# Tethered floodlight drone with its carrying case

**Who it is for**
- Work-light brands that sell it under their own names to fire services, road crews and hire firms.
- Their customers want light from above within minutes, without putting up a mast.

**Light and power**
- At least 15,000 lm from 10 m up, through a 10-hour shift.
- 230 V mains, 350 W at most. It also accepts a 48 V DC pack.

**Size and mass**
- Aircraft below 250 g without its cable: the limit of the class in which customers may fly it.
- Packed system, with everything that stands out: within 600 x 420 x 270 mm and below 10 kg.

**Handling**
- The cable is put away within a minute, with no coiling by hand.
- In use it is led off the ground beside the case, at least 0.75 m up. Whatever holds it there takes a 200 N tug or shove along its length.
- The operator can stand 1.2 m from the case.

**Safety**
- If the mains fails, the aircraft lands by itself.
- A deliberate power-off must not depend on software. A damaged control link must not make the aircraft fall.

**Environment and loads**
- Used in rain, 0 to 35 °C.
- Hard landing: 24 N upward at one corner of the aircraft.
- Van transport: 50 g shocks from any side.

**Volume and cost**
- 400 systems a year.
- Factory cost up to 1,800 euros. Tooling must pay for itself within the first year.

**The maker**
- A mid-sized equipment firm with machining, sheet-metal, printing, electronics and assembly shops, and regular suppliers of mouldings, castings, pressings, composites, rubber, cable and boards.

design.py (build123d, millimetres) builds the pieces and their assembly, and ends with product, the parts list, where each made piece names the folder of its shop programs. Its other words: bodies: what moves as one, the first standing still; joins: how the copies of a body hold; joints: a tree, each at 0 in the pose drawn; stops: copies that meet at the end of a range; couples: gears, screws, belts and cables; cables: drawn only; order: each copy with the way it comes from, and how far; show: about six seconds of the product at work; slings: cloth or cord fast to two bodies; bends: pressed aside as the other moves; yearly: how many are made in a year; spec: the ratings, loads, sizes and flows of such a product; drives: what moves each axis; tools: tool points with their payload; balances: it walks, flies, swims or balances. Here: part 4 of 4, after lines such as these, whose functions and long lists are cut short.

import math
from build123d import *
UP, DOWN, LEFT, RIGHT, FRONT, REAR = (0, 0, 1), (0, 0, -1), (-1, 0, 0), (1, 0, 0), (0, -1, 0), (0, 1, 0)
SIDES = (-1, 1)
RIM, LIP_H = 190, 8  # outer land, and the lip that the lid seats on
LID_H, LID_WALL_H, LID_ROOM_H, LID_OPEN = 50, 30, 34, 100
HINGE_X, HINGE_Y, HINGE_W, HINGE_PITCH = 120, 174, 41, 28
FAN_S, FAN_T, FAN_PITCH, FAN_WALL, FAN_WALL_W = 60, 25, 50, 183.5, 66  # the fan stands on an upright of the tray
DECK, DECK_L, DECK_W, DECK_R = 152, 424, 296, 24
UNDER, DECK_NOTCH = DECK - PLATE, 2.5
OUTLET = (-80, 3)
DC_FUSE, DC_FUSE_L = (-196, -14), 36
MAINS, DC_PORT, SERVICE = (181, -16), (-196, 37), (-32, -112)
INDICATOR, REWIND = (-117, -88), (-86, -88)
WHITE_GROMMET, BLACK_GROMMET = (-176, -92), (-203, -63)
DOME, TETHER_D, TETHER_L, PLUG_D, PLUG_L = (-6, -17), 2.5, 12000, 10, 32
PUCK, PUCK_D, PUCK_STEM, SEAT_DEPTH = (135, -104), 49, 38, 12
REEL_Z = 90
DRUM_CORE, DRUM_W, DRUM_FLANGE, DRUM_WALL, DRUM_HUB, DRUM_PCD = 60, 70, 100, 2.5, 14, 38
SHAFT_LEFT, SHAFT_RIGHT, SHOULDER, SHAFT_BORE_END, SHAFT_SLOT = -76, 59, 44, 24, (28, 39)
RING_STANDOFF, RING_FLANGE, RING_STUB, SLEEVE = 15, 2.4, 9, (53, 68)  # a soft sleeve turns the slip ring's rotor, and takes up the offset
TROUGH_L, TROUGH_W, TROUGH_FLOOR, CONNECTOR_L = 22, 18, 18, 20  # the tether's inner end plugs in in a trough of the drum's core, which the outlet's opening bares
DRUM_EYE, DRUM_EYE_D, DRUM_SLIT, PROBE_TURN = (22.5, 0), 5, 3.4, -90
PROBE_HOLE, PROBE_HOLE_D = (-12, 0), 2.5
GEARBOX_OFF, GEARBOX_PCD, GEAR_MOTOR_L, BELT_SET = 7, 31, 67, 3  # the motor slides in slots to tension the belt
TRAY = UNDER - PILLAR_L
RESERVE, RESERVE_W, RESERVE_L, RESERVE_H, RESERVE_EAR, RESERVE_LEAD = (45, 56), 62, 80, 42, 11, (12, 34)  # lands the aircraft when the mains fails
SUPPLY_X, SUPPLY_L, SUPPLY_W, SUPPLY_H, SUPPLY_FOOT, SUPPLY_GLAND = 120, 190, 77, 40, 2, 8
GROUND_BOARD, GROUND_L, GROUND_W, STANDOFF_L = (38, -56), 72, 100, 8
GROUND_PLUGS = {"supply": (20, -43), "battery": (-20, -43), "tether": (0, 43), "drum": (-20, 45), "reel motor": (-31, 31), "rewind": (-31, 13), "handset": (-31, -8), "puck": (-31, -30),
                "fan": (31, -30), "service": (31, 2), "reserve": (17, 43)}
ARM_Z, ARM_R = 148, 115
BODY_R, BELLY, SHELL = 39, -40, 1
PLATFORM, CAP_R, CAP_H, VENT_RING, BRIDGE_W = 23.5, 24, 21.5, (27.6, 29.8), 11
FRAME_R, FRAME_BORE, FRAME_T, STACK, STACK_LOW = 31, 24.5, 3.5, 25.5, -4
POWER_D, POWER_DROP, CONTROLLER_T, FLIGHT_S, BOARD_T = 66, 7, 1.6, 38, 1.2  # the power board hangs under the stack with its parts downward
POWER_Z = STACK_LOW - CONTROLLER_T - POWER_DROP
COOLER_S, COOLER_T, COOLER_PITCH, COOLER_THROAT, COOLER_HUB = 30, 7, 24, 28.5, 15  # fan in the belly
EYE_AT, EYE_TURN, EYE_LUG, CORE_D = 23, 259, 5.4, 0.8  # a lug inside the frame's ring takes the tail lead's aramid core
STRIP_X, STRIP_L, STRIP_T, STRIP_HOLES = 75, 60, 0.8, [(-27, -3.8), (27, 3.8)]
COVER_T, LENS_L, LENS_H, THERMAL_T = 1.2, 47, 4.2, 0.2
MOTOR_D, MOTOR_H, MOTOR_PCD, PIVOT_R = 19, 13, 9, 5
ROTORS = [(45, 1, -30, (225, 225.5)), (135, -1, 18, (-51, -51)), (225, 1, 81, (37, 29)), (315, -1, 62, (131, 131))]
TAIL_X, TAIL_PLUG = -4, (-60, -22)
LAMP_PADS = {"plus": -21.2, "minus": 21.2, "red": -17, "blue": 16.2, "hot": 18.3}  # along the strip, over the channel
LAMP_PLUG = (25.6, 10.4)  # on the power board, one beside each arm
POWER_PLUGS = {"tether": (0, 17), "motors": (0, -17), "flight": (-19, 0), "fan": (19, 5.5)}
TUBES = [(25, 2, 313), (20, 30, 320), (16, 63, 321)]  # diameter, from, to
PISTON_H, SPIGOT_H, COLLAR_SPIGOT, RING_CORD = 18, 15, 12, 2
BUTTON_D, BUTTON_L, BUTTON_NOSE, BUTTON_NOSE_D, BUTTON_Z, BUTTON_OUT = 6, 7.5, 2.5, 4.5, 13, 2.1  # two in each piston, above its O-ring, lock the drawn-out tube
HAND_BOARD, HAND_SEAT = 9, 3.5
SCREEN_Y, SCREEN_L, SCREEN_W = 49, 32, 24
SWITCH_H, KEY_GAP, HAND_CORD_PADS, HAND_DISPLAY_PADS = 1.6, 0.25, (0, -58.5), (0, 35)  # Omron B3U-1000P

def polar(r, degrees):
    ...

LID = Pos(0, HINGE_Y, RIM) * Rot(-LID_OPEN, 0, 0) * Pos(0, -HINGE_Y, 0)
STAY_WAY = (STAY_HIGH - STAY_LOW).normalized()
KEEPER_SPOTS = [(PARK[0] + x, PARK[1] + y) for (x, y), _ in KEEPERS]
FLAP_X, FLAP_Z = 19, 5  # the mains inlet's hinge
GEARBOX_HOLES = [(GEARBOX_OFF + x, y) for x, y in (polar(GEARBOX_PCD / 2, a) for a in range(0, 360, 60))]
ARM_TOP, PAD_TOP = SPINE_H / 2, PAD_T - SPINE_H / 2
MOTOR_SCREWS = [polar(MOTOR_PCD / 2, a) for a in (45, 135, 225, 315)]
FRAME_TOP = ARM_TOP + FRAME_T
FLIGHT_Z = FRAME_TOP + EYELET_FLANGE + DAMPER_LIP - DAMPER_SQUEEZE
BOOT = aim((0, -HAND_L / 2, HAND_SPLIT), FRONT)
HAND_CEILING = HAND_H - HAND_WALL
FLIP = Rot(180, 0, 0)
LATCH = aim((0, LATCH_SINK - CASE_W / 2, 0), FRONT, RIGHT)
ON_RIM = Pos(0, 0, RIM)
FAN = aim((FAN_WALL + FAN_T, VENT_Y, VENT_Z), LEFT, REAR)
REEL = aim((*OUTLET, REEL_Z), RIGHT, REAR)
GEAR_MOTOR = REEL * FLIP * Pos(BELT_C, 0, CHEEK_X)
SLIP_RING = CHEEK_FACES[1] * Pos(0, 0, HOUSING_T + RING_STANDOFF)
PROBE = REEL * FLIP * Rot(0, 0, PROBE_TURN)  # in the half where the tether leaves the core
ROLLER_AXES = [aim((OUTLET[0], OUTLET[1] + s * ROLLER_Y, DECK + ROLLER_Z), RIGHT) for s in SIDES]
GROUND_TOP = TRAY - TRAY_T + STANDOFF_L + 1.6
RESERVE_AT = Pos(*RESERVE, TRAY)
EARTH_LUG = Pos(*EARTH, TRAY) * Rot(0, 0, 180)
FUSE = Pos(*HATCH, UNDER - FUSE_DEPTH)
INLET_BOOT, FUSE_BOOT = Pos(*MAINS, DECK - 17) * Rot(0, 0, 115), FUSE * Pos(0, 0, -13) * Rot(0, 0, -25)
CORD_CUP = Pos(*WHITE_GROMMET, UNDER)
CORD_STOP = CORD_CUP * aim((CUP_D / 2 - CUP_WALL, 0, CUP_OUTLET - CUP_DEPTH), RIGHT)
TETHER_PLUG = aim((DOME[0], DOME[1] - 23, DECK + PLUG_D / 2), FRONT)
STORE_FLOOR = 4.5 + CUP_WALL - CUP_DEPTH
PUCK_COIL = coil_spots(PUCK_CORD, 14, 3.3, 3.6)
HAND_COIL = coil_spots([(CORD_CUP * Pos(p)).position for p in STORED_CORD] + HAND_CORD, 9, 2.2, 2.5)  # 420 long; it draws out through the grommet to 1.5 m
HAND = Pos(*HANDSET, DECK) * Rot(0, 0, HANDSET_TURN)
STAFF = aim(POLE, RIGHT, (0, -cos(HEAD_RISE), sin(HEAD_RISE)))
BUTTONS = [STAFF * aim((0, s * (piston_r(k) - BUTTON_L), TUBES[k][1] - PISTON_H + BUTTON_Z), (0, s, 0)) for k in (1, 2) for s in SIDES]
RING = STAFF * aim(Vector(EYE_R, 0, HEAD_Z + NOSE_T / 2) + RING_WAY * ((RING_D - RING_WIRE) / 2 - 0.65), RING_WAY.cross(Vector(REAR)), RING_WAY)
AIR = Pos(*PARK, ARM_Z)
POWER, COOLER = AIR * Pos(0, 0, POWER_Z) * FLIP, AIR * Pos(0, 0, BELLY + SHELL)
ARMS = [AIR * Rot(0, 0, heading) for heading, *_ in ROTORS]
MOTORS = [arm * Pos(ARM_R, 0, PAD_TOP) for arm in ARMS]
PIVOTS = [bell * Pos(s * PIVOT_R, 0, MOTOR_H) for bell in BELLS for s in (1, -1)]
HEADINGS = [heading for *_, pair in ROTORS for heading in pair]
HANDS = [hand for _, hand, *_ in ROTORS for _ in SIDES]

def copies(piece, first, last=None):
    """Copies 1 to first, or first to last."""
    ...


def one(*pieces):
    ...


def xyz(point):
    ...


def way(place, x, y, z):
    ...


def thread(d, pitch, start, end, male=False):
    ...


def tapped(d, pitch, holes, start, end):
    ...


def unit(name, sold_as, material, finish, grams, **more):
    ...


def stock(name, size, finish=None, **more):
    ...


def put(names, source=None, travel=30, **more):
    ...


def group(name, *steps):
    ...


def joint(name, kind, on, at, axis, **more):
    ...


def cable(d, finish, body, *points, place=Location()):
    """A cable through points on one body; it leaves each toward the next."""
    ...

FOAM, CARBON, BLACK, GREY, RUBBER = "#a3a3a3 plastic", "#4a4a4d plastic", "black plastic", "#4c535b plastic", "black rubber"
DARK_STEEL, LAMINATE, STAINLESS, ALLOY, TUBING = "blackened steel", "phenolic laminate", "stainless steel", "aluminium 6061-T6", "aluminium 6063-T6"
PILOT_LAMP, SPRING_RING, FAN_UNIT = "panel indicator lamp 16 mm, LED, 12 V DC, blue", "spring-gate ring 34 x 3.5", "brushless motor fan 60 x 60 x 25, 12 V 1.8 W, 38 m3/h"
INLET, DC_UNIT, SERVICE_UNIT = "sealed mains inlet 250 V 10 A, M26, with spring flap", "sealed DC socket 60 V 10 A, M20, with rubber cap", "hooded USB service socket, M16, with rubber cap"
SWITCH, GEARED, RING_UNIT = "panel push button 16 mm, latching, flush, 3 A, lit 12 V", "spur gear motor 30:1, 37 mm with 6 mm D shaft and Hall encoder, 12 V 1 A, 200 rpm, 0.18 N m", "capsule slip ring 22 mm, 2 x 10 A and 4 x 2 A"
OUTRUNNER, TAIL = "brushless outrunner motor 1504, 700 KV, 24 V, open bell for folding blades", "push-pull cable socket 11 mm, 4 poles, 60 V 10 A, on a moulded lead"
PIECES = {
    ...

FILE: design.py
    **unit("DC nut", "panel nut M20 x 1", "PA6", BLACK, 0.7, threads=tapped(20, 1, [(0, 0)], 0, -3)),
    **unit("Service socket", SERVICE_UNIT, "PA6", BLACK, 12, threads=[thread(16, 1, (0, 0, 0), (0, 0, -16), True)]), **unit("Service cap", SERVICE_UNIT, "rubber", "#2e3034 rubber", 2.5),
    **unit("Switch body", SWITCH, STAINLESS, STAINLESS, 13.7, threads=[thread(16, 1, (0, 0, 0), (0, 0, -15), True)]),
    **unit("Rewind button", SWITCH, STAINLESS, STAINLESS, 2.3),
    **unit("Power indicator", PILOT_LAMP, "brass", "nickel", 12, threads=[thread(16, 1, (0, 0, 0), (0, 0, -15), True)]), **unit("Indicator lens", PILOT_LAMP, "PC", "#1565d8 plastic", 0.4),
    **unit("Panel nut", "panel nut M16 x 1", "brass", "nickel", 2.4, threads=tapped(16, 1, [(0, 0)], 0, -3)),
    **unit("White grommet", "open grommet for an 18 mm hole, bore 13", "rubber", "white rubber", 1.4), **unit("Black grommet", "gripping grommet for an 8 mm hole and 3.3 mm cord", "rubber", RUBBER, 0.5),
    **unit("Tether clip", "self-adhesive dome cable clip 27 mm", "silicone", RUBBER, 3.5), **unit("Tether plug", "push-pull cable plug 10 mm, 4 poles, 60 V 10 A", "brass", "#6b7078 paint", 9),
    **unit("Tether coil", "tether cable 2.5 mm, 2 x 0.33 mm2 and a data pair on an aramid core, 12 m", "copper cable", "yellow plastic", 120),
    **unit("Tether stop", "crimp stop ferrule for 2.5 mm cable", "aluminium", "aluminium", 0.5), **unit("Cord stop", "crimp stop ferrule for 2.2 mm cable", "aluminium", "aluminium", 0.5),
    **unit("Tail stop", "crimp stop ferrule for 0.8 mm aramid core", "aluminium", "aluminium", 0.07),
    **unit("Reel connector", "latching wire connector, 4 poles, 60 V 9 A, on an adhesive base", "PA6", "white plastic", 3), **unit("Drum thermistor", "stick-on thermistor NTC 10 k", "epoxy", BLACK, 0.3),
    **unit("Drive sleeve", "silicone sleeve 7 x 11, 15 long", "silicone", "grey rubber", 1),
    **unit("Ring standoff", "brass spacer, tapped M3 right through, 15 long, 5.5 across flats", "brass", "brass", 2.64, threads=tapped(3, 0.5, [(0, 0)], 0, RING_STANDOFF)),
    **unit("Gear motor", GEARED, "steel", "zinc steel", 165, threads=tapped(3, 0.5, GEARBOX_HOLES, 0, -3.5)), **unit("Gear motor shaft", GEARED, "steel", "steel", 7),
    **unit("Drum pulley", "timing pulley HTD 3M, 30 teeth, 9 mm belt, bore 8", "aluminium", "aluminium", 24, threads=[thread(4, 0.7, (4, 0, 3.75), (10, 0, 3.75))]),
    **unit("Motor pulley", "timing pulley HTD 3M, 20 teeth, 9 mm belt, bore 6", "aluminium", "aluminium", 10, threads=[thread(3, 0.5, (3, 0, 3.75), (7, 0, 3.75))]),
    **unit("Belt", "timing belt round-tooth 3 mm, 9 wide, endless, 225 long, 75 teeth", "rubber", RUBBER, 4.4, flexible=True),
    **unit("Slip ring", RING_UNIT, "PBT", BLACK, 22), **unit("Slip ring rotor", RING_UNIT, "PBT", BLACK, 6),
    **unit("Power supply", "potted mains power supply IP67 in a metal case with sheathed leads, 230 V to 48 V, 350 W", "aluminium", "aluminium", 1300),
    **unit("Reserve pack", "sealed lithium-ion battery pack 36 V 1.1 Ah, 10 A, with protection board, balancer and thermistor, in a flanged case", "ABS", BLACK, 310),
    **unit("Floor washer", "mudguard washer 6.4 x 40 x 1.5", STAINLESS, STAINLESS, 14.5),
    **unit("Earth terminal", "crimp ring terminal M4", "copper", "tin", 0.8),
    **unit("Motor base", OUTRUNNER, "aluminium", "black anodised", 1.4, threads=tapped(2, 0.4, MOTOR_SCREWS, 0, 2.5)), **unit("Motor windings", OUTRUNNER, "copper on silicon steel", "copper", 4.4),
    **unit("Motor bell", OUTRUNNER, "aluminium and steel", "aluminium", 4.4, threads=tapped(2, 0.4, [(s * PIVOT_R, 0) for s in SIDES], MOTOR_H, MOTOR_H - 3)),
    **unit("Blade screw", "propeller shoulder screw 3 x 2.7, M2, with locking patch", "steel", DARK_STEEL, 0.25, threads=[thread(2, 0.4, (0, 0, 0), (0, 0, -2.6), True)]),
    **unit("Stack standoff", "hexagon standoff M2 x 7, female-female, 4 across flats, aluminium", "aluminium", "aluminium", 0.2, threads=tapped(2, 0.4, [(0, 0)], 0, POWER_DROP)),
    **unit("Thermal pad", "self-adhesive thermal pad 60 x 13 x 0.2, 3 W/mK, die-cut", "silicone", "grey rubber", 0.35),
    **unit("Motor controller", "four-channel brushless speed controller with current limit, 35 V, 4 x 12 A, holes 25.5", "FR4", BLACK, 6),
    **unit("Damper", "silicone damping grommet 5.5 x 4.4, bore 3, for a 4 mm hole", "silicone", "blue rubber", 0.07), **unit("Damper eyelet", "flanged grommet eyelet 3 x 4.3, bore 2.1", "brass", "brass", 0.17),
    **unit("Stack screw", "collared pan-head screw M2 x 20, collar 5.5", "steel", "zinc steel", 0.6, threads=[thread(2, 0.4, (0, 0, 0), (0, 0, -20), True)]),
    **unit("Satellite module", "GNSS receiver 22 x 22 with patch antenna, 3.3 V", "ceramic", "#c9b79a plastic", 9),
    **unit("Tail grommet", "strain relief moulded on the tail lead, for a 5 mm hole", "rubber", RUBBER, 0.15), **unit("Tail plug", TAIL, "brass and PA6", "#26282c plastic", 7),
    **unit("Pole knob", "flat lobed knob 29 mm, M6 x 20", "steel and PA6", BLACK, 10, threads=[thread(6, 1, (0, 0, 0), (0, 0, -20), True)]),
    **unit("Lock button", "spring button for telescopic tubes, 6 x 7.5 with 4.5 nose, spring inside", STAINLESS, STAINLESS, 1.1), **unit("Foot pin", "ball-lock pin 5 x 40 with push button", STAINLESS, STAINLESS, 15),
    **unit("Guide ring", SPRING_RING, STAINLESS, "chrome", 5.8), **unit("Ring gate", SPRING_RING, STAINLESS, "chrome", 1.4),
    **unit("Pole clip", "coated spring tool clip for 22 to 25 mm", "spring steel", "black paint", 4, flexible=True),
    **unit("Display", "OLED module 128 x 64, 32 x 21, I2C, 3.3 V", "glass", "#a9a6bf plastic", 3), **unit("Cord boot", "strain relief boot moulded on the 2.2 mm cord", "rubber", RUBBER, 0.5),
    **unit("Handset cord", "coiled cord 5 x 0.05 mm2, 9 mm coil", "PUR cable", BLACK, 22, flexible=True), **unit("Puck cord", "coiled cord 4 x 0.14 mm2, 14 mm coil", "PUR cable", BLACK, 70, flexible=True),

    **stock("Wall screw", "ISO10642 M4x25", DARK_STEEL), **stock("Lid screw", "ISO10642 M4x45", DARK_STEEL), **stock("Fan screw", "TAPPING 4.8x13"), **stock("Stowing magnet", "MAGNET 12x3"),
    **stock("Magnet", "MAGNET 8x3", "#ece6da paint"), **stock("Stay screw", "ISO7380 M4x10", STAINLESS), **stock("Stay nut", "ISO10511 M4"), **stock("Stay pin", "ISO7380 M3x12", STAINLESS), **stock("Deck screw", "ISO10642 M4x12", DARK_STEEL),
    **stock("Deck nut", "ISO10511 M3"), **stock("Clip screw", "ISO7380 M3x8", DARK_STEEL), **stock("Roller axle", "ISO2338 4x80"),
    **stock("Outlet screw", "ISO10642 M4x16", DARK_STEEL), **stock("Clinch nut", "CLINCH M4"), **stock("Bearing outer ring", "BEARING 608"), **stock("Bearing inner ring", "BEARING 608"),
    **stock("Housing screw", "ISO7380 M3x10"), **stock("Slip ring screw", "ISO7380 M3x8"), **stock("Housing nut", "ISO10511 M3"),
    **stock("Drum screw", "ISO7380 M3x10"), **stock("Drum nut", "ISO10511 M3"), **stock("E clip", "DIN6799 8", flexible=True),
    **stock("Gear motor screw", "ISO7380 M3x5"), **stock("Drum set screw", "ISO4026 M4x6"), **stock("Motor set screw", "ISO4026 M3x4"), **stock("Pillar screw", "ISO7380 M4x8"),
    **stock("Supply screw", "ISO7380 M4x8"), **stock("Standoff", "STANDOFF M3x8"), **stock("Board screw", "ISO7380 M3x6"), **stock("Earth stud", "STUD M4x12"), **stock("Earth nut", "ISO10511 M4"),
    **stock("Arm screw", "ISO7045 M2x8"), **stock("Lamp screw", "ISO7045 M2x6"), **stock("Motor screw", "ISO7045 M2x4"), **stock("Reel screw", "ISO7380 M4x8"), **stock("Foot screw", "ISO7380 M6x12", STAINLESS),
    **stock("Shell screw", "TAPPING 2.2x13"), **stock("Cap screw", "TAPPING 2.2x6.5"), **stock("Power board screw", "ISO7045 M2x4"), **stock("Handset screw", "TAPPING 2.2x9.5"),
    **stock("Large O ring", "ORING 19.5x2"), **stock("Small O ring", "ORING 14.5x2"),
}

BLADE_NAMES = [f"{'Left' if hand > 0 else 'Right'} blade-{HANDS[:k + 1].count(hand)}" for k, hand in enumerate(HANDS)]
SPREAD = [round((ROTORS[k // 2][2] + 180 * (k % 2) - heading + 180) % 360 - 180, 1) for k, heading in enumerate(HEADINGS)]  # from folded to straight out
LOWER_BLADES = [k for k in range(8) if SPREAD[k] * HANDS[k] > 0]  # of each folded pair, the one that lies underneath
FOLD = 128  # a blade's swing to each side of straight out
HOVER, PLUG_IN, POLE_LIFT = 330, 7, 120
TAIL_BEND = AIR * Pos(TAIL_X, -53, -35)  # the tail plug drops about this point and hangs on its lead
TAIL_MOUTH = (TAIL_BEND * FLIP * TAIL_BEND.inverse() * AIR * Pos(TAIL_X, *TAIL_PLUG) * Pos(0, 0, 34)).position
PLUG_BOOT = TETHER_PLUG * Pos(0, 0, -9)
TETHER_RUN = TAIL_MOUTH + Vector(0, 0, HOVER - 34.6) - PLUG_BOOT.position
POLE_TRAVEL = [TUBES[k][2] - COLLAR_SPIGOT - TUBES[k + 1][1] for k in (0, 1)]

BODIES = {
    "case": one("Tub"),
    "lid": [*one("Lid", "Latch keeper", "Lid backing"), *copies("Hinge leaf", 3, 4), *copies("Small backing", 5, 6), *copies("Lid screw", 6), *copies("Lid spacer", 6), *copies("Magnet", 3, 4), *copies("Foam anchor", 5, 8),
            *copies("Stay foot", 3, 4), *copies("Stay terminal", 3, 4), *copies("Stay pin", 3, 4), *copies("Stay screw", 5, 8)],
    "latch": one("Latch knob"), "flap": one("Mains flap"), "rewind": one("Rewind button"), "fan": one("Fan rotor"), "belly fan": one("Belly fan rotor"),
    **{f"turn button {k}": [f"Turn button-{k}"] for k in (1, 2)}, **{f"roller {k}": [f"Guide roller-{k}"] for k in (1, 2)},
    "reel motor": one("Gear motor shaft", "Motor pulley", "Motor set screw"),
    "reel": [*one("Reel shaft", "Tether coil", "Tether stop", "Drum pulley", "Drum set screw", "Slip ring rotor", "Drive sleeve", "Reel connector", "Drum thermistor"),
             *copies("Drum half", 2), *copies("Drum screw", 3), *copies("Drum nut", 3), *copies("E clip", 2), *copies("Bearing inner ring", 2)],
    "tether": one("Tether plug"),
    "aircraft": [*one("Centre frame", "Lower shell", "Upper shell", "Top cap", "Power board", "Motor controller", "Flight board", "Satellite module", "Tail grommet", "Tail stop", "Belly fan frame"), *copies("Cap screw", 2),
                 *[name for piece in ("Arm", "Thermal pad", "Lamp strip", "Lamp cover", "Motor base", "Motor windings", "Shell screw", "Power board screw", "Damper", "Damper eyelet", "Stack screw", "Stack standoff") for name in copies(piece, 4)],
                 *copies("Arm screw", 8), *copies("Lamp screw", 8), *copies("Motor screw", 16)],
    "tail": one("Tail plug"),
    **{f"rotor {k}": [f"Motor bell-{k}", *copies("Blade screw", 2 * k - 1, 2 * k)] for k in (1, 2, 3, 4)},
    **{f"blade {k + 1}": [name] for k, name in enumerate(BLADE_NAMES)},
    "pole": one("Outer tube", "Grip", "Pole foot", "Large bush"),
    "pole middle": one("Middle tube", "Large piston", "Large O ring", "Small bush"),
    "pole top": one("Inner tube", "Small piston", "Small O ring", "Top plug", "Pole head", "Pole knob", "Guide ring", "Ring gate"),
    **{f"lock button {k}": [f"Lock button-{k}"] for k in (1, 2, 3, 4)},
}

# Screws without a lock nut in aircraft, reel and stays get threadlocker, the lamp covers a bead of sealant and all boards a coat against rain
JOINS = [
    *[[name, "Tub-1", "glue"] for name in copies("Magnet", 2)], *[[name, "Lid-1", "glue"] for name in copies("Magnet", 3, 4)],
    *[[f"Stowing magnet-{k}", host, "glue"] for k, host in enumerate(one("Handset back", "Handset back", "Deck", "Deck", "Puck body", "Puck seat"), 1)],
    ["Inlet boot-1", "Mains inlet-1", "press"], ["Fuse boot-1", "Fuse holder-1", "press"],
    *[[name, "Deck-1", "glue"] for name in one("Cradle", "Fuse well", "Puck seat", "Tether clip", "Cord cup", "DC fuse")],
    *[[f"Insert-{k}", host, "press"] for k, host in enumerate(["Vent grille-1"] * 4 + ["Vent grille-2"] * 4 + ["Pole holder-1"] * 4 + ["Fuse well-1"] * 2, 1)],  # melted in
    *[[name, "Deck-1", "press"] for name in one("White grommet", "Black grommet")],  # their lips snap through
    *[[f"Stay cord-{k}", f"Stay terminal-{k}", "crimp"] for k in (1, 2)],  # the lid's terminals are swaged on too
    *[[name, host, "press"] for name, host in zip(copies("Clinch nut", 8), ["Drive cheek-1"] * 4 + ["Ring cheek-1"] * 4)],
    *[[name, "Tray-1", "press"] for name in copies("Standoff", 4) + copies("Clinch nut", 9, 16) + one("Earth stud")],
    *[[name, "Flight board-1", "press"] for name in copies("Damper", 4)],  # their lips snap through
    *[[f"Bearing outer ring-{k}", f"Bearing housing-{k}", "press"] for k in (1, 2)], *[[f"Bearing inner ring-{k}", "Reel shaft-1", "glue"] for k in (1, 2)],
    *[["Drive sleeve-1", name, "press"] for name in one("Reel shaft", "Slip ring rotor")], ["Reel connector-1", "Drum half-1", "glue"], ["Drum thermistor-1", "Drum half-2", "glue"],
    ["Belly fan frame-1", "Lower shell-1", "glue"], *[[f"Thermal pad-{k}", f"Arm-{k}", "glue"] for k in (1, 2, 3, 4)],
    ["Satellite module-1", "Upper shell-1", "glue"], ["Satellite module-2", "Puck body-1", "glue"], ["Puck cap-1", "Puck body-1", "glue"], ["Puck window-1", "Puck cap-1", "glue"],
    ["Display-1", "Handset front-1", "glue"], ["Screen window-1", "Handset front-1", "glue"], ["Puck cord-1", "Deck-1", "rests"],
    ["Handset cord-1", "Cord cup-1", "rests"],
    ["Handset back-1", "Deck-1", "rests"], ["Puck body-1", "Puck seat-1", "rests"],  # the stowing magnets keep both there when the case is carried
    ["Foot pin-1", "Pole holder-1", "rests"],  # its balls keep it there
    *[[f"{a}-1", f"{b}-1", "glue"] for a, b in [("Grip", "Outer tube"), ("Pole foot", "Outer tube"), ("Large bush", "Outer tube"), ("Large piston", "Middle tube"), ("Small bush", "Middle tube"), ("Small piston", "Inner tube"), ("Top plug", "Inner tube")]],
    ["Guide ring-1", "Pole head-1", "linked"], ["Indicator lens-1", "Power indicator-1", "glue"],
]

STOWED, AIRBORNE, UNCLIPPED = {"aircraft": 0, "pole": 0, "tether.slide": 0, "tether.turn": 0}, {"aircraft": HOVER + PLUG_IN, "tether.slide": 0}, {"pole": POLE_LIFT}
JOINTS = [
    joint("lid", "hinge", "case", (0, HINGE_Y, RIM), RIGHT, range=[0, LID_OPEN], after=STOWED),
    joint("latch", "hinge", "case", ON_RIM * LATCH, REAR, range=[0, 90], holds_by=one("Latch knob", "Latch base")),  # locks clockwise
    joint("flap", "hinge", "case", (MAINS[0] + FLAP_X, MAINS[1], DECK + FLAP_Z), REAR, range=[0, 100], holds_by=one("Mains flap", "Mains inlet")),
    joint("rewind", "slide", "case", (*REWIND, DECK), DOWN, range=[0, 2.5], holds_by=one("Rewind button", "Switch body")),
    joint("fan", "hinge", "case", FAN, LEFT),
    *[joint(f"turn button {k}", "hinge", "case", (*spot, DECK), UP, holds_by=[f"Wave washer-{k}", f"Turn button-{k}"]) for k, spot in enumerate(KEEPER_SPOTS, 1)],
    *[joint(f"roller {k}", "hinge", "case", axis, RIGHT) for k, axis in enumerate(ROLLER_AXES, 1)],
    joint("reel motor", "hinge", "case", GEAR_MOTOR, RIGHT),
    joint("reel", "hinge", "case", REEL, RIGHT),
    # The hand takes the plug from its clip and pushes it into the tail's socket
    joint("tether", "turn-slide", "case", PLUG_BOOT, TETHER_RUN.normalized(), about=list(LEFT), range={"slide": [0, round(TETHER_RUN.length, 2)], "turn": [0, 90]}, loose=True),
    joint("aircraft", "slide", "case", AIR, UP, range=[0, TETHER_L], loose=True),
    joint("belly fan", "hinge", "aircraft", COOLER, UP),
    joint("tail", "hinge", "aircraft", TAIL_BEND, RIGHT, range=[0, 180], slack=True, after=AIRBORNE),  # the lead bends
    *[joint(f"rotor {k}", "hinge", "aircraft", motor, UP, after={**AIRBORNE, "tail": 180}) for k, motor in enumerate(MOTORS, 1)],
    *[joint(f"blade {k + 1}", "hinge", f"rotor {k // 2 + 1}", pivot, UP, range=[SPREAD[k] - FOLD, SPREAD[k] + FOLD], holds_by="load", after={**AIRBORNE, f"blade {(k ^ 1) + 1}": SPREAD[k ^ 1]})
      for k, pivot in enumerate(PIVOTS)],  # the spin throws them out
    joint("pole", "slide", "case", STAFF, UP, range=[0, POLE_LIFT], loose=True),  # pulled from its clip, then stood in the holder by hand
    joint("pole middle", "slide", "pole", STAFF, RIGHT, range=[0, POLE_TRAVEL[0]], after=UNCLIPPED, holds_by=one("Large O ring", "Outer tube")),
    joint("pole top", "slide", "pole middle", STAFF, RIGHT, range=[0, POLE_TRAVEL[1]], after=UNCLIPPED, holds_by=one("Small O ring", "Middle tube")),
    # They snap out when both tubes are drawn out and turned until the holes meet them; to close the pole, the upper pair is pressed in first
    *[joint(f"lock button {k}", "slide", host, BUTTONS[k - 1], way(BUTTONS[k - 1], 0, 0, 1), range=[0, BUTTON_OUT], after={**UNCLIPPED, "pole middle": POLE_TRAVEL[0], "pole top": POLE_TRAVEL[1]},
            holds_by=[f"Lock button-{k}", seat])
      for k, host, seat in ((1, "pole middle", "Large piston-1"), (2, "pole middle", "Large piston-1"), (3, "pole top", "Small piston-1"), (4, "pole top", "Small piston-1"))],
]


def plug(name, rise=7):
    x, y = GROUND_PLUGS[name]
    return GROUND_BOARD[0] + x, GROUND_BOARD[1] + y, GROUND_TOP + rise


def gland(end, out=0):
    """Where a lead leaves the supply, at its rear (1) or front (-1)."""
    return SUPPLY_X, end * (SUPPLY_L / 2 + SUPPLY_GLAND + out), TRAY + SUPPLY_H / 2


def power_plug(name, rise, dx=0):
    x, y = POWER_PLUGS[name]
    return x + dx, -y, POWER_Z - BOARD_T - rise


def tab(spot, dx, dy, drop=0):
    return spot[0] + dx, spot[1] + dy, DECK - 33 - drop


def lamp_lead(arm, pole, pad, colour, y, z):
    """From its pole of the arm's plug, round the power board's edge and along the channel to the strip."""
    px, py = (Rot(0, 0, 45) * Pos(LAMP_PLUG[0], 2 * pole - 3 - LAMP_PLUG[1])).position.to_tuple()[:2]
    end, low, side = STRIP_X + LAMP_PADS[pad], POWER_Z - BOARD_T, 1.2 * pole
    return cable(1, colour, "aircraft", (px, py, low - 6), (px + 0.5, py - 0.3, low - 10), ((px + 34) / 2, (py + side) / 2, low - 12), (34.3, side, low - 7), (35, side, low + 2), (35.3, y, z - 4), (39, y, z), (44, y, z),
                 (end - 3, y, z), (end, 0, -ARM_TOP - THERMAL_T), place=arm)


# Rails, drivers and the cables that reach them
#   230 V 1.7 A   mains inlet > fuse > potted supply, in sheathed cables with boots over the tabs, over the supply and to its right, well clear of all other leads.
#                 The earth goes to the supply's case and to the tray's stud; the deck is an insulator. There is no mains switch: the inlet's plug breaks the load
#   48 V 7.3 A    supply, or DC socket > 10 A fuse; each through its own ideal diode > ground board (10 A fuse, shunt, switch) > slip ring > reel connector > tether > tail lead > power board.
#                 The aircraft takes 210 W at most: the flight board dims the lamps as the throttle rises, to 55% at full thrust. With a warm tether (1.6 ohm) that is 5.3 A,
#                 and 39.5 V arrive; above 6 A on its shunt the ground board dims them further. With the 12 V rail the supply gives 6.7 A at most
#   36 V 7 A      reserve pack > 7 A fuse > a switch that is shut only while the tether is live > diode > the 48 V rail; the ground board keeps it at 40 V with 50 mA.
#                 When the supply fails it takes over without a break, the lamps go out and the aircraft lands, on 0.3 Wh of its 40. A silent handset orders the same landing
#   Tether heat   the reel's encoder counts what is paid out. While more than 3 m lie on the drum the tether is held to 3.5 A (half light);
#                 the drum's thermistor, on two tracks of the slip ring, puts the lamps out at 70 C and lands the aircraft at 85 C
#   12 V 2.5 A    ground board's converter: reel motor (limited to 1 A), case fan, power indicator, rewind button; the handset's cord through 4.7 ohm and a 0.2 A self-resetting fuse.
#                 The tether is pulled out by hand before take-off and lies beside the case; the motor only winds in, after landing, and is locked out while the tether is live.
#                 It creeps over the last half metre and stops before the plug meets the rollers, or when it stalls.
#                 Pulled out by hand, it generates: a diode keeps that off the 12 V, and a clamp guards its driver
#   24 V 8 A      power board's converter, with 220 uF and a clamp that takes the braking > motor controller > three phases in each arm's channel; 2 A in hover, 4.8 A at full thrust.
#                 It limits at 8.6 A at the least. It also feeds the belly fan, which blows the board's 10 W out through the vent ring
#   29 V 1.3 A    one LED driver on the power board for each lamp strip. The rotors' wash cools the arms: the lamps burn only while the rotors turn. Each strip's thermistor
#                 folds its driver back, to 80% at 80 C and 60% at 100 C, and the power board's own dims all four. The navigation lights, red in front and blue behind, hang on 48 V through a resistor each
#   3.3 V         on each board: controllers, inertial sensor, barometer, compass, satellite modules, display, encoder; the puck's cord through a 0.1 A self-resetting fuse
#   Data          a CAN pair through handset cord, slip ring and tether, on transceivers that bear 60 V; a TVS pair that stands off 54 V guards it where it enters each of their boards
#   Stop          the handset's two lower corner keys, pressed together, raise a fifth core. After 5 s a flip-flop, and no processor, opens the tether's and the reserve's switch
#                 and blocks the reel's driver, until the case has been unplugged. A broken or crushed cord and a reset of the ground's controller leave the tether live
# Cords with several cores are drawn as one cable, the puck's cord is knotted behind its wall, and cords that pass a grommet or eye get their plugs after threading
FLIGHT_SOCKET = FLIGHT_Z + BOARD_T + 2.3
GREEN_YELLOW, RED, YELLOW, WHITE = "green plastic", "red plastic", "yellow plastic", "white plastic"
CABLES = [
    cable(6, BLACK, "case", xyz(FUSE * Pos(0, 0, -33)), xyz(FUSE_BOOT * Pos(13, 0, -22.4)), (135, 72, 105), (158, 42, 113), xyz(INLET_BOOT * Pos(32, 0, -19.2)), xyz(INLET_BOOT * Pos(19, 0, -19.2)), xyz(INLET_BOOT * Pos(4, 0, -19.2))),
    cable(7, BLACK, "case", gland(1), gland(1, 8), (126, 128, 80), (138, 128, 100), (154, 106, 108), (165, 60, 104), xyz(INLET_BOOT * Pos(45, -6, -28)), xyz(INLET_BOOT * Pos(19, 0, -26.3)), xyz(INLET_BOOT * Pos(0, 0, -26.3))),
    cable(2.2, GREEN_YELLOW, "case", tab(MAINS, -3, -5), xyz(INLET_BOOT * Pos(4, -5.5, -22)), xyz(INLET_BOOT * Pos(20, -5.5, -22)), xyz(INLET_BOOT * Pos(31, -7, -30)), (172, 14, 85), (170, 2, 60),
          xyz(EARTH_LUG * Pos(0, -26, 3)), xyz(EARTH_LUG * Pos(0, -15, 2))),
    cable(7, BLACK, "case", gland(-1), gland(-1, 8), (110, -130, 76), (88, -131, 92), (68, -114, 104), plug("supply", 34), plug("supply", 11)),
    cable(4.5, BLACK, "case", (*DC_PORT, DECK - 25), (DC_PORT[0], DC_PORT[1] - 4, 116), (DC_PORT[0], 20, 116), (DC_PORT[0], 15, 134), (DC_FUSE[0], DC_FUSE[1] + DC_FUSE_L / 2, UNDER - 7)),
    cable(4.5, BLACK, "case", (DC_FUSE[0], DC_FUSE[1] - DC_FUSE_L / 2, UNDER - 7), (-192, -45, 140), (-165, -57, 128), (-60, -64, 112), (0, -80, 104), plug("battery", 30), plug("battery", 11)),
    cable(4, BLACK, "case", *[xyz(RESERVE_AT * Pos(RESERVE_LEAD[0], -RESERVE_L / 2 - SUPPLY_GLAND - out, RESERVE_LEAD[1])) for out in (0, 8)], (55.5, -9.5, 79.5), plug("reserve", 14), plug("reserve", 11)),
    cable(4, BLACK, "case", plug("tether", 11), plug("tether", 20), (37, -6, 87), (29, OUTLET[1], REEL_Z), xyz(SLIP_RING * Pos(0, 0, 28))),
    cable(1.6, WHITE, "case", plug("drum"), plug("drum", 14), (24, -6, 78), (25, OUTLET[1], REEL_Z - 6), xyz(SLIP_RING * Pos(0, -4, 28))),
    cable(3.2, BLACK, "case", plug("reel motor"), plug("reel motor", 12), (1, -12, 66), (-2, 12, 60), (-6, 45, 66), (-28, 82, 84), (-48, 85, REEL_Z), xyz(GEAR_MOTOR * Pos(GEARBOX_OFF, 0, -GEAR_MOTOR_L))),
    cable(2.4, BLACK, "case", plug("fan"), plug("fan", 14), (76, -100, 68), (80, -116, 55), (120, -119, 53), (165, -112, 53), (196, -80, 53), (203, -40, 53), (203, 15, 56), xyz(FAN * Pos(-FAN_S / 2 - 8, -8, 8)), xyz(FAN * Pos(-FAN_S / 2, -8, 8))),
    cable(3, BLACK, "case", plug("rewind"), plug("rewind", 16), (-20, -62, 90), (-70, -84, 98), tab(REWIND, 0, 0, 10), tab(REWIND, 0, 0)),
    *[cable(1.6, colour, "case", tab(REWIND, 0, 4 * s), tab(REWIND, -3, 5 * s, 9), tab(REWIND, -15, 5 * s, 15), tab(INDICATOR, 4 * s + 2, 2 * s, 9), tab(INDICATOR, 4 * s, 0)) for s, colour in zip(SIDES, (BLACK, RED))],
    cable(2.2, BLACK, "case", plug("handset"), plug("handset", 12), (-20, -72, 74), (-90, -90, 60), xyz(CORD_STOP * Pos(0, 0, 14)), xyz(CORD_STOP * Pos(0, 0, 4)), xyz(CORD_STOP * Pos(0, 0, -2)),
          xyz(CORD_CUP * Pos(14, 2, STORE_FLOOR)), HAND_COIL[1]),
    cable(3, BLACK, "case", plug("service"), plug("service", 20), (54, -76, 92), (14, -116, 112), (-22, -114, 112), (*SERVICE, 124), (*SERVICE, DECK - 16)),
    cable(3.2, BLACK, "case", plug("puck"), plug("puck", 14), (-30, -80, 82), (-140, -62, 84), (-188, -58, 100), (*BLACK_GROMMET, 128), (*BLACK_GROMMET, DECK), (-199, -68, 166), (-180, -84, 171), (-152, -104, 171), (-134, -111, 170), (-128, -124, 168), (-135, -133, 164), PUCK_COIL[-2]),
    cable(3.2, BLACK, "case", PUCK_COIL[1], (132, -142, 156), (152, -145, 155), (174, -137, 155), (184, -122, 155), (175, -107, 156), (PUCK[0] + 24, PUCK[1], DECK + 4), (PUCK[0] + 16, PUCK[1], DECK + 4), (PUCK[0] + 12, PUCK[1] + 3, DECK + 10), (PUCK[0] + 9, PUCK[1] + 5, DECK + 16)),

    cable(2.2, BLACK, "case", HAND_COIL[-2], (-137, -90, 158), (-143, -83, 161), (-154, -85, 166), xyz(HAND * BOOT * Pos(0, 1, 17)), xyz(HAND * BOOT * Pos(0, 0, 12)), xyz(HAND * BOOT * Pos(0, 0, -3)), xyz(HAND * Pos(*HAND_CORD_PADS, HAND_BOARD))),
    *[cable(0.7, BLACK, "case", (x, HAND_DISPLAY_PADS[1], HAND_BOARD + BOARD_T), (x, HAND_DISPLAY_PADS[1] + 1, HAND_CEILING - 1.6), (x, SCREEN_Y - 10.5, HAND_CEILING - 0.8), place=HAND) for x in (-5.4, -1.8, 1.8, 5.4)],
    cable(TETHER_D, YELLOW, "reel", (TROUGH_FLOOR + 3.5, 0, 1), (22, 0, -8), (*DRUM_EYE, -16), (*DRUM_EYE, -TROUGH_L - DRUM_WALL), (24.7, 0, -30), (DRUM_CORE / 2, 0, -32.5), place=REEL),
    cable(TETHER_D, BLACK, "reel", (22.2, 0, CONNECTOR_L + 1), (*DRUM_EYE, TROUGH_L + DRUM_WALL), (20.3, 0, 29.8), (15, 0, 32), (8.1, 0, 32.2), (2.8, 0, 34.4), (0.6, 0, 40), (0.6, 0, 46), (0.6, 0, SHAFT_RIGHT + 6), place=REEL),
    cable(1.2, WHITE, "reel", (*polar(25.5, -PROBE_TURN), -26), (-4, 19, -23), (-10, 7, -16), (*PROBE_HOLE, -6), (*PROBE_HOLE, 6), (-10, -7, 16), (0, -13, 23), (8, -12, 27),
          (12, -6, 28), (9, -0.5, 28.5), (4, 0, 29), (0, 0, 31), (-1.6, 0, 36), (-1.6, 0, 42), (-1.6, 0, SHAFT_RIGHT + 6), place=REEL),
    *[cable(1, BLACK, "aircraft", (16.5 - 1.2 * k, 5.5 + 1.2 * k, STACK_LOW - 0.8), (22, 4 + k, z - 7.5), (29, y, z - 5), (40, y, z), (75, y, z), (103, y, z - 0.2), (ARM_R - 6, 2 * y, PAD_TOP + 1.3), place=arm)
      for arm in ARMS for k, (y, z) in enumerate(((-0.55, 1.5), (0, 0.6), (0.55, 1.5)))],
    *[lamp_lead(arm, *lead) for arm, (heading, *_) in zip(ARMS, ROTORS)
      for lead in ((0, "plus", RED, 0.55, -2.2), (1, "minus", BLACK, 0.55, -1), (2, "red" if heading < 180 else "blue", YELLOW, -0.55, -2.2), (3, "hot", WHITE, -0.55, -1))],
    cable(CORE_D, YELLOW, "aircraft", (TAIL_X, 4 - BODY_R, 0), (-4.5, -30, 0), (-4.5, -25.5, 0.3), (*polar(EYE_AT, EYE_TURN), ARM_TOP), (*polar(EYE_AT, EYE_TURN), FRAME_TOP), (*polar(EYE_AT, EYE_TURN), FRAME_TOP + 1.5), place=AIR),  # takes the tether's pull
    *[cable(1.2, colour, "aircraft", (TAIL_X, 4 - BODY_R, 0), (x + 2, -32.8, -3), (x, -34, -9), (x, -34.2, -15), (x, -32, -25), (x, -25, -31), power_plug("tether", 16, dx), power_plug("tether", 11, dx), place=AIR)
      for x, dx, colour in ((-9, -6, RED), (-7.6, -2, BLACK), (-6.2, 4, WHITE))],
    *[cable(1.6, colour, "aircraft", (2.3 * s, 15, STACK_LOW - CONTROLLER_T), (7 * s, 22, -8.5), (8 * s, 31, -9), (8 * s, 34.2, -14), (8 * s, 32, -24), (7 * s, 25, -31), power_plug("motors", 16, 2 * s), power_plug("motors", 11, 2 * s), place=AIR)
      for s, colour in zip(SIDES, (RED, BLACK))],
    cable(2, BLACK, "aircraft", power_plug("flight", 4), (-20, 3, -24), (-27, 8, -25), (-33.5, 9, -18), (-34, 9, -8), (-33.5, 9, 2), (-31, 8, 11), (-22, 4, 15), (-14, 1, FLIGHT_SOCKET), place=AIR),
    cable(1, BLACK, "aircraft", (COOLER_S / 2, 8, -35), (20, 14, -35), (22, 20, -35), (15, 22, -34), (17, 12, -29), (19, 2, -28), power_plug("fan", 9), power_plug("fan", 4), place=AIR),  # slack enough to plug in with the belly off
    cable(1.6, BLACK, "aircraft", (14, 0, STACK_LOW), (18, 0.5, 0), (21.5, 1, 6), (20.5, 1, FLIGHT_SOCKET), (14, 1, FLIGHT_SOCKET), place=AIR),
    cable(1.6, BLACK, "aircraft", (0, 14, FLIGHT_SOCKET), (0, 15, 19), (0, 15, PLATFORM), (0, 11, PLATFORM + 2.5), place=AIR),
    {"d": TETHER_D, "finish": YELLOW, "through": [*cable(TETHER_D, YELLOW, "case", (-63, -24, 114), (-63, -4, 135), (-63, OUTLET[1], 150), (-57, OUTLET[1], 161), (-42, OUTLET[1], 164), (-22, 2, 163), (-9, -3, 160), (*DOME, DECK + 5))["through"],
                                                  ["tether", xyz(PLUG_BOOT), list(FRONT)]]},
    {"d": TETHER_D, "finish": YELLOW, "through": [["aircraft", xyz(AIR * Pos(TAIL_X, y, z)), list(heading)] for y, z, heading in ((4 - BODY_R, 0, FRONT), (-BODY_R - 1.5, 0, FRONT), (-48, -8, DOWN), (-45, -26, DOWN))]
                                                 + [["tail", xyz(AIR * Pos(TAIL_X, *TAIL_PLUG)), list(UP)]]},
]

OUT_LID, INTO_LID = way(LID, 0, 0, -1), way(LID, 0, -1, 0)
ORDER = [
    put("Tub-1"), put(copies("Foam anchor", 4) + copies("Magnet", 2), UP, 170),
    put([*copies("Handle cap", 2), "Handle strap-1"], FRONT), put(one("Latch base", "Latch knob"), FRONT), put(copies("Hinge leaf", 4) + copies("Hinge pin", 2), REAR),
    group("left grille", put("Vent grille-1"), put(copies("Insert", 4), RIGHT)), put("@left grille", LEFT),
    group("right grille", put("Vent grille-2"), put(copies("Insert", 5, 8), LEFT)), put("@right grille", RIGHT),
    group("holder", put("Pole holder-1"), put(copies("Insert", 9, 12), RIGHT)), put("@holder", LEFT),
    put(copies("Tub spacer", 4), FRONT), put(copies("Tub spacer", 5, 10), REAR), put(copies("Tub spacer", 11, 18), RIGHT), put(copies("Tub spacer", 19, 22), LEFT),
    put("Rear backing-1", FRONT), put(copies("Wall screw", 4), FRONT), put("Front backing-1", REAR), put(copies("Wall screw", 5, 6), REAR),
    put(copies("Small backing", 2), REAR), put(copies("Wall screw", 7, 10), REAR),
    put([*copies("Small backing", 3, 4), "Vent backing-1"], RIGHT), put(copies("Wall screw", 11, 18), RIGHT), put("Vent backing-2", LEFT), put(copies("Wall screw", 19, 22), LEFT),

    group("drum", put("Drum half-1"), put("Drum half-2", LEFT), put(copies("Drum screw", 3), RIGHT, 50), put(copies("Drum nut", 3), LEFT, 50), put("Reel shaft-1", RIGHT, 130),
          *[put(f"E clip-{k}", path=[[0, -12, 0], [s * 30, 0, 0]]) for k, s in ((1, 1), (2, -1))], put("Drum thermistor-1", path=[way(PROBE, -3, 0, 0), [-30, 0, 0]]),
          put("Reel connector-1", REAR), put("Tether stop-1", path=[[4, 0, 0], [0, 30, 0]]), put("Tether coil-1", in_place="wound")),
    # A worn tether is changed from above: four screws free the outlet, and out of the deck its axles and rollers slide off. The spare's finished end goes through the
    # frame's slot and the deck's opening into the drum's trough, its stop into the eye, its plug into the connector; the rewind winds it on
    *[group(f"cheek {k}", put(name), put(copies("Clinch nut", 4 * k - 3, 4 * k), DOWN, 6),
            group(f"bearing {k}", put(f"Bearing housing-{k}"), put([f"Bearing outer ring-{k}", f"Bearing inner ring-{k}"], inward)), put(f"@bearing {k}", outward))
      for k, name, inward, outward in ((1, "Drive cheek-1", RIGHT, LEFT), (2, "Ring cheek-1", LEFT, RIGHT))],
    group("ring side", put("@cheek 2"), put(copies("Ring standoff", 3), RIGHT), put(copies("Housing screw", 4, 6), LEFT)),
    group("reel", put("@cheek 1"), put(copies("Housing screw", 3), LEFT), put(copies("Housing nut", 3), RIGHT), put(one("Gear motor", "Gear motor shaft"), RIGHT), put(copies("Gear motor screw", 4), LEFT),
          put(copies("Pillar", 5, 6), RIGHT), put(copies("Pillar screw", 5, 6), LEFT), put("@drum", RIGHT, 120), put("@ring side", RIGHT, 40), put(copies("Pillar screw", 7, 8), RIGHT),
          put("Drive sleeve-1", RIGHT), put(one("Slip ring", "Slip ring rotor"), RIGHT), put(copies("Slip ring screw", 3), RIGHT), put(one("Drum pulley", "Motor pulley"), LEFT),
          put(one("Drum set screw", "Motor set screw"), REAR, 12), put("Belt-1", in_place="wound")),  # the endless belt goes on together with its pulleys
    group("tray", put("Tray-1"), put(copies("Standoff", 4) + copies("Clinch nut", 9, 16) + one("Earth stud"), DOWN), put(copies("Tray foot", 4), DOWN), put(copies("Foot screw", 4), UP),
          put(one("Fan frame", "Fan rotor"), RIGHT), put(copies("Fan screw", 4), LEFT),
          put(one("Power supply", "Reserve pack", "Ground board", "Earth terminal"), UP, 80), put(copies("Supply screw", 8), UP, 80),
          put(copies("Board screw", 4) + one("Earth nut"), UP), put(copies("Pillar", 4), UP), put(copies("Pillar screw", 4), DOWN)),
    group("outlet", put("Outlet frame-1"), put(copies("Guide roller", 2), UP), put(copies("Roller axle", 2), LEFT, 85)),
    group("fuse", put("Fuse well-1"), put(copies("Insert", 13, 14), DOWN), put("Fuse holder-1", UP, 50), put("Fuse nut-1", DOWN, 35), put("Fuse boot-1", DOWN)),
    group("handset", put("Handset front-1"), put("Screen window-1", UP), put(one("Display", "Keypad", "Cord boot"), DOWN), put("Handset board-1", DOWN),
          group("handset back", put("Handset back-1"), put(copies("Stowing magnet", 2), UP)), put("@handset back", DOWN), put(copies("Handset screw", 4), DOWN)),
    group("puck", put("Puck body-1"), put("Stowing magnet-5", UP, 40), put("Satellite module-2", UP), put("Puck cap-1", UP), put("Puck window-1", UP)),
    group("deck", put("Deck-1"), put("Cradle-1", DOWN), put("@fuse", DOWN), put(one("Hatch", "Puck seat", "Tether clip", "Pole clip", "White grommet", "Black grommet") + copies("Turn button", 2), UP),
          put(copies("Thumb screw", 2) + copies("Wave washer", 2) + one("Clip screw"), UP), put(copies("Pivot screw", 2), UP), put(copies("Deck nut", 3), DOWN, 50),
          put(one("Mains inlet", "Mains flap"), UP, 45), put(one("DC socket", "DC cap"), UP, 45), put(one("Service socket", "Service cap"), UP, 45),
          put(one("Power indicator", "Indicator lens"), UP, 45), put(one("Switch body", "Rewind button"), UP, 45), put(one("Mains nut", "DC nut") + copies("Panel nut", 3), DOWN, 50),
          put(one("Inlet boot", "DC fuse", "Cord cup") + copies("Stowing magnet", 3, 4) + ["Stowing magnet-6"], DOWN, 50),
          put(copies("Stay foot", 2), UP), put(copies("Stay screw", 4), UP), put(copies("Stay nut", 4), DOWN),
          put(copies("Stay terminal", 2), STAY_WAY), put("Stay pin-1", RIGHT, 14), put("Stay pin-2", LEFT, 14),
          put("@reel", DOWN), put(copies("Reel screw", 4), UP), put("@outlet", UP), put("Outlet plate-1", UP), put(copies("Outlet screw", 4), UP), put("@tray", DOWN, 110), put(copies("Deck screw", 5, 8), UP),
          put("@handset", UP, 60), put("@puck", UP, 70), put(one("Handset cord", "Puck cord"), in_place="threaded"), put("Cord stop-1", RIGHT, 10)),  # every lead is plugged in from the open sides, before the deck goes in
    put("@deck", UP, 190), put(copies("Deck screw", 4), UP, 60), put(copies("Floor washer", 4), DOWN), put(copies("Foot screw", 5, 8), DOWN),
    group("lid", put("Lid-1"), put(copies("Foam anchor", 5, 8) + copies("Magnet", 3, 4), OUT_LID), put("Latch keeper-1", INTO_LID),
          put(copies("Lid spacer", 4), INTO_LID, 40), put(copies("Lid spacer", 5, 6), way(LID, 0, 1, 0), 40), put(one("Lid backing") + copies("Small backing", 5, 6), OUT_LID, 40),
          put(copies("Lid screw", 5, 6), way(LID, 0, 1, 0), 50), put(copies("Stay foot", 3, 4), OUT_LID), put(copies("Stay screw", 5, 8), OUT_LID),
          put(copies("Stay terminal", 3, 4), OUT_LID), put("Stay pin-3", RIGHT, 14), put("Stay pin-4", LEFT, 14)),
    put("@lid", INTO_LID, 40), put(copies("Lid screw", 4), INTO_LID, 50), put(copies("Stay cord", 2), in_place="threaded"),  # the cords come with their terminals swaged on

    put("Tether plug-1", UP, 60),
    # Each tube goes in from below, so that neither O-ring nor buttons pass the buttons' holes; the foot's hole is drilled last
    group("pole top", put("Inner tube-1"), put("Small piston-1", LEFT), put("Small O ring-1", LEFT), *[put(f"Lock button-{k}", way(BUTTONS[k - 1], 0, 0, 1)) for k in (3, 4)]),
    group("pole middle", put("Middle tube-1"), put("@pole top", LEFT, 300), put("Small bush-1", RIGHT), put("Large piston-1", LEFT), put("Large O ring-1", LEFT),
          *[put(f"Lock button-{k}", way(BUTTONS[k - 1], 0, 0, 1)) for k in (1, 2)]),
    group("pole", put("Outer tube-1"), put("@pole middle", LEFT, 330), put("Pole foot-1", LEFT), put("Grip-1", LEFT, 175), put("Large bush-1", RIGHT), put("Top plug-1", RIGHT),
          put("Pole head-1", RIGHT), put("Pole knob-1", RIGHT), put("Guide ring-1", way(RING, 0, 0, 1), 20, turn={"at": xyz(RING), "axis": way(RING, 0, 0, 1), "angle": 180}), put("Ring gate-1", way(RING, 0, 0, 1), 10)),
    put("@pole", UP, 60), put("Foot pin-1", FRONT, 60),

    *[group(f"arm {k}", put(f"Arm-{k}"), put(f"Thermal pad-{k}", DOWN), put(f"Lamp strip-{k}", DOWN), put(f"Lamp cover-{k}", DOWN), put(copies("Lamp screw", 2 * k - 1, 2 * k), DOWN),
            put([f"Motor base-{k}", f"Motor windings-{k}", f"Motor bell-{k}"], UP), put(copies("Motor screw", 4 * k - 3, 4 * k), DOWN)) for k in (1, 2, 3, 4)],
    group("belly", put("Lower shell-1"), put(one("Belly fan frame", "Belly fan rotor"), UP, 50)),
    group("top", put("Upper shell-1"), put("Satellite module-1", UP), put("Top cap-1", UP), put(copies("Cap screw", 2), DOWN)),
    group("flight board", put("Flight board-1"), put(copies("Damper", 4), UP), put(copies("Damper eyelet", 4), DOWN)),
    group("aircraft", put("Centre frame-1"), *[put(f"@arm {k}", DOWN) for k in (1, 2, 3, 4)], put(copies("Arm screw", 8), UP), put("@flight board", UP), put("Motor controller-1", DOWN),
          put(copies("Stack screw", 4), UP), put(copies("Stack standoff", 4), DOWN), put("Power board-1", DOWN), put(copies("Power board screw", 4), DOWN),  # its plugs face the open underside
          put("@belly", DOWN, 50), put(one("Tail grommet", "Tail plug", "Tail stop"), UP, 50), put("@top", UP, 40), put(copies("Shell screw", 4), DOWN, 60),
          put([BLADE_NAMES[k] for k in LOWER_BLADES], UP), put([name for k, name in enumerate(BLADE_NAMES) if k not in LOWER_BLADES], UP), put(copies("Blade screw", 8), UP)),
    put("@aircraft", UP, 100),
]


def spin(turns):
    return {"belly fan": 360 * turns, **{f"rotor {k}": hand * 360 * turns for k, (_, hand, *_) in enumerate(ROTORS, 1)}}


product = {
    "name": "Tethered floodlight quadcopter with ground case",
    "yearly": 400,
    "pieces": PIECES,
    "bodies": BODIES,
    "joins": JOINS,
    "joints": JOINTS,
    "stops": [{"joint": "lid", "at": LID_OPEN, "between": one("Lid", "Tub")},
              {"joint": "pole middle", "at": POLE_TRAVEL[0], "between": one("Large piston", "Large bush")}, {"joint": "pole middle", "at": 0, "between": one("Large piston", "Pole foot")},
              {"joint": "pole top", "at": POLE_TRAVEL[1], "between": one("Small piston", "Small bush")}, {"joint": "pole top", "at": 0, "between": one("Small piston", "Large piston")}],
    "couples": [{"follows": "reel", "drive": "reel motor", "between": one("Drum pulley", "Motor pulley"), "belt": "Belt-1"}],
    "slings": [[name, "case", "lid"] for name in copies("Stay cord", 2)],
    "bends": [one("Pole clip", "Outer tube")],
    "drives": [*[{"joint": f"rotor {k}", "by": [f"Motor base-{k}", f"Motor bell-{k}"], "rated": 0.012, "peak": 0.018, "speed": 66000} for k in (1, 2, 3, 4)],  # 1.65 N each at full speed
               {"joint": "reel motor", "by": one("Gear motor", "Gear motor shaft"), "rated": 0.18, "peak": 0.18, "speed": 1200},  # its driver gives 1 A at most; the rewind pulls with 8 N
               {"joint": "fan", "by": one("Fan frame", "Fan rotor"), "rated": 0.002, "peak": 0.004, "speed": 27000},
               {"joint": "belly fan", "by": one("Belly fan frame", "Belly fan rotor"), "rated": 0.0002, "peak": 0.0004, "speed": 57000}],
    "tools": [{"on": "Tail plug-1", "at": xyz(AIR * Pos(TAIL_X, *TAIL_PLUG)), "payload_kg": 0.12}],  # the hanging tether
    "balances": True,
    "cables": CABLES,
    "order": ORDER,
    "show": [{"move": {"aircraft": HOVER / 2, "tether.turn": 90}, "seconds": 0.8},
             {"move": {"tail": 180, **{f"blade {k + 1}": angle for k, angle in enumerate(SPREAD)}}, "seconds": 0.9},
             {"move": {"aircraft": HOVER + PLUG_IN, "tether.slide": round(TETHER_RUN.length, 2), "reel motor": -600, "roller 1": 720, "roller 2": -720, "fan": 720, **spin(3)}, "seconds": 1.6, "steady": True},
             {"move": {"aircraft": HOVER, "fan": 1080, **spin(4)}, "seconds": 0.4, "steady": True},
             {"light": True, "seconds": 0.1},
             {"move": {"fan": 2160, **spin(10)}, "seconds": 2.2, "steady": True}],
    "spec": {"grams": 8200, "volts": 230, "watts": 350,
             "loads": [{"on": f"Arm-{k}", "newtons": 24, "way": list(UP), "at": xyz(MOTORS[k - 1])} for k in (1, 3)]},  # a hard landing on one arm, in front or beside the tether's eye
}
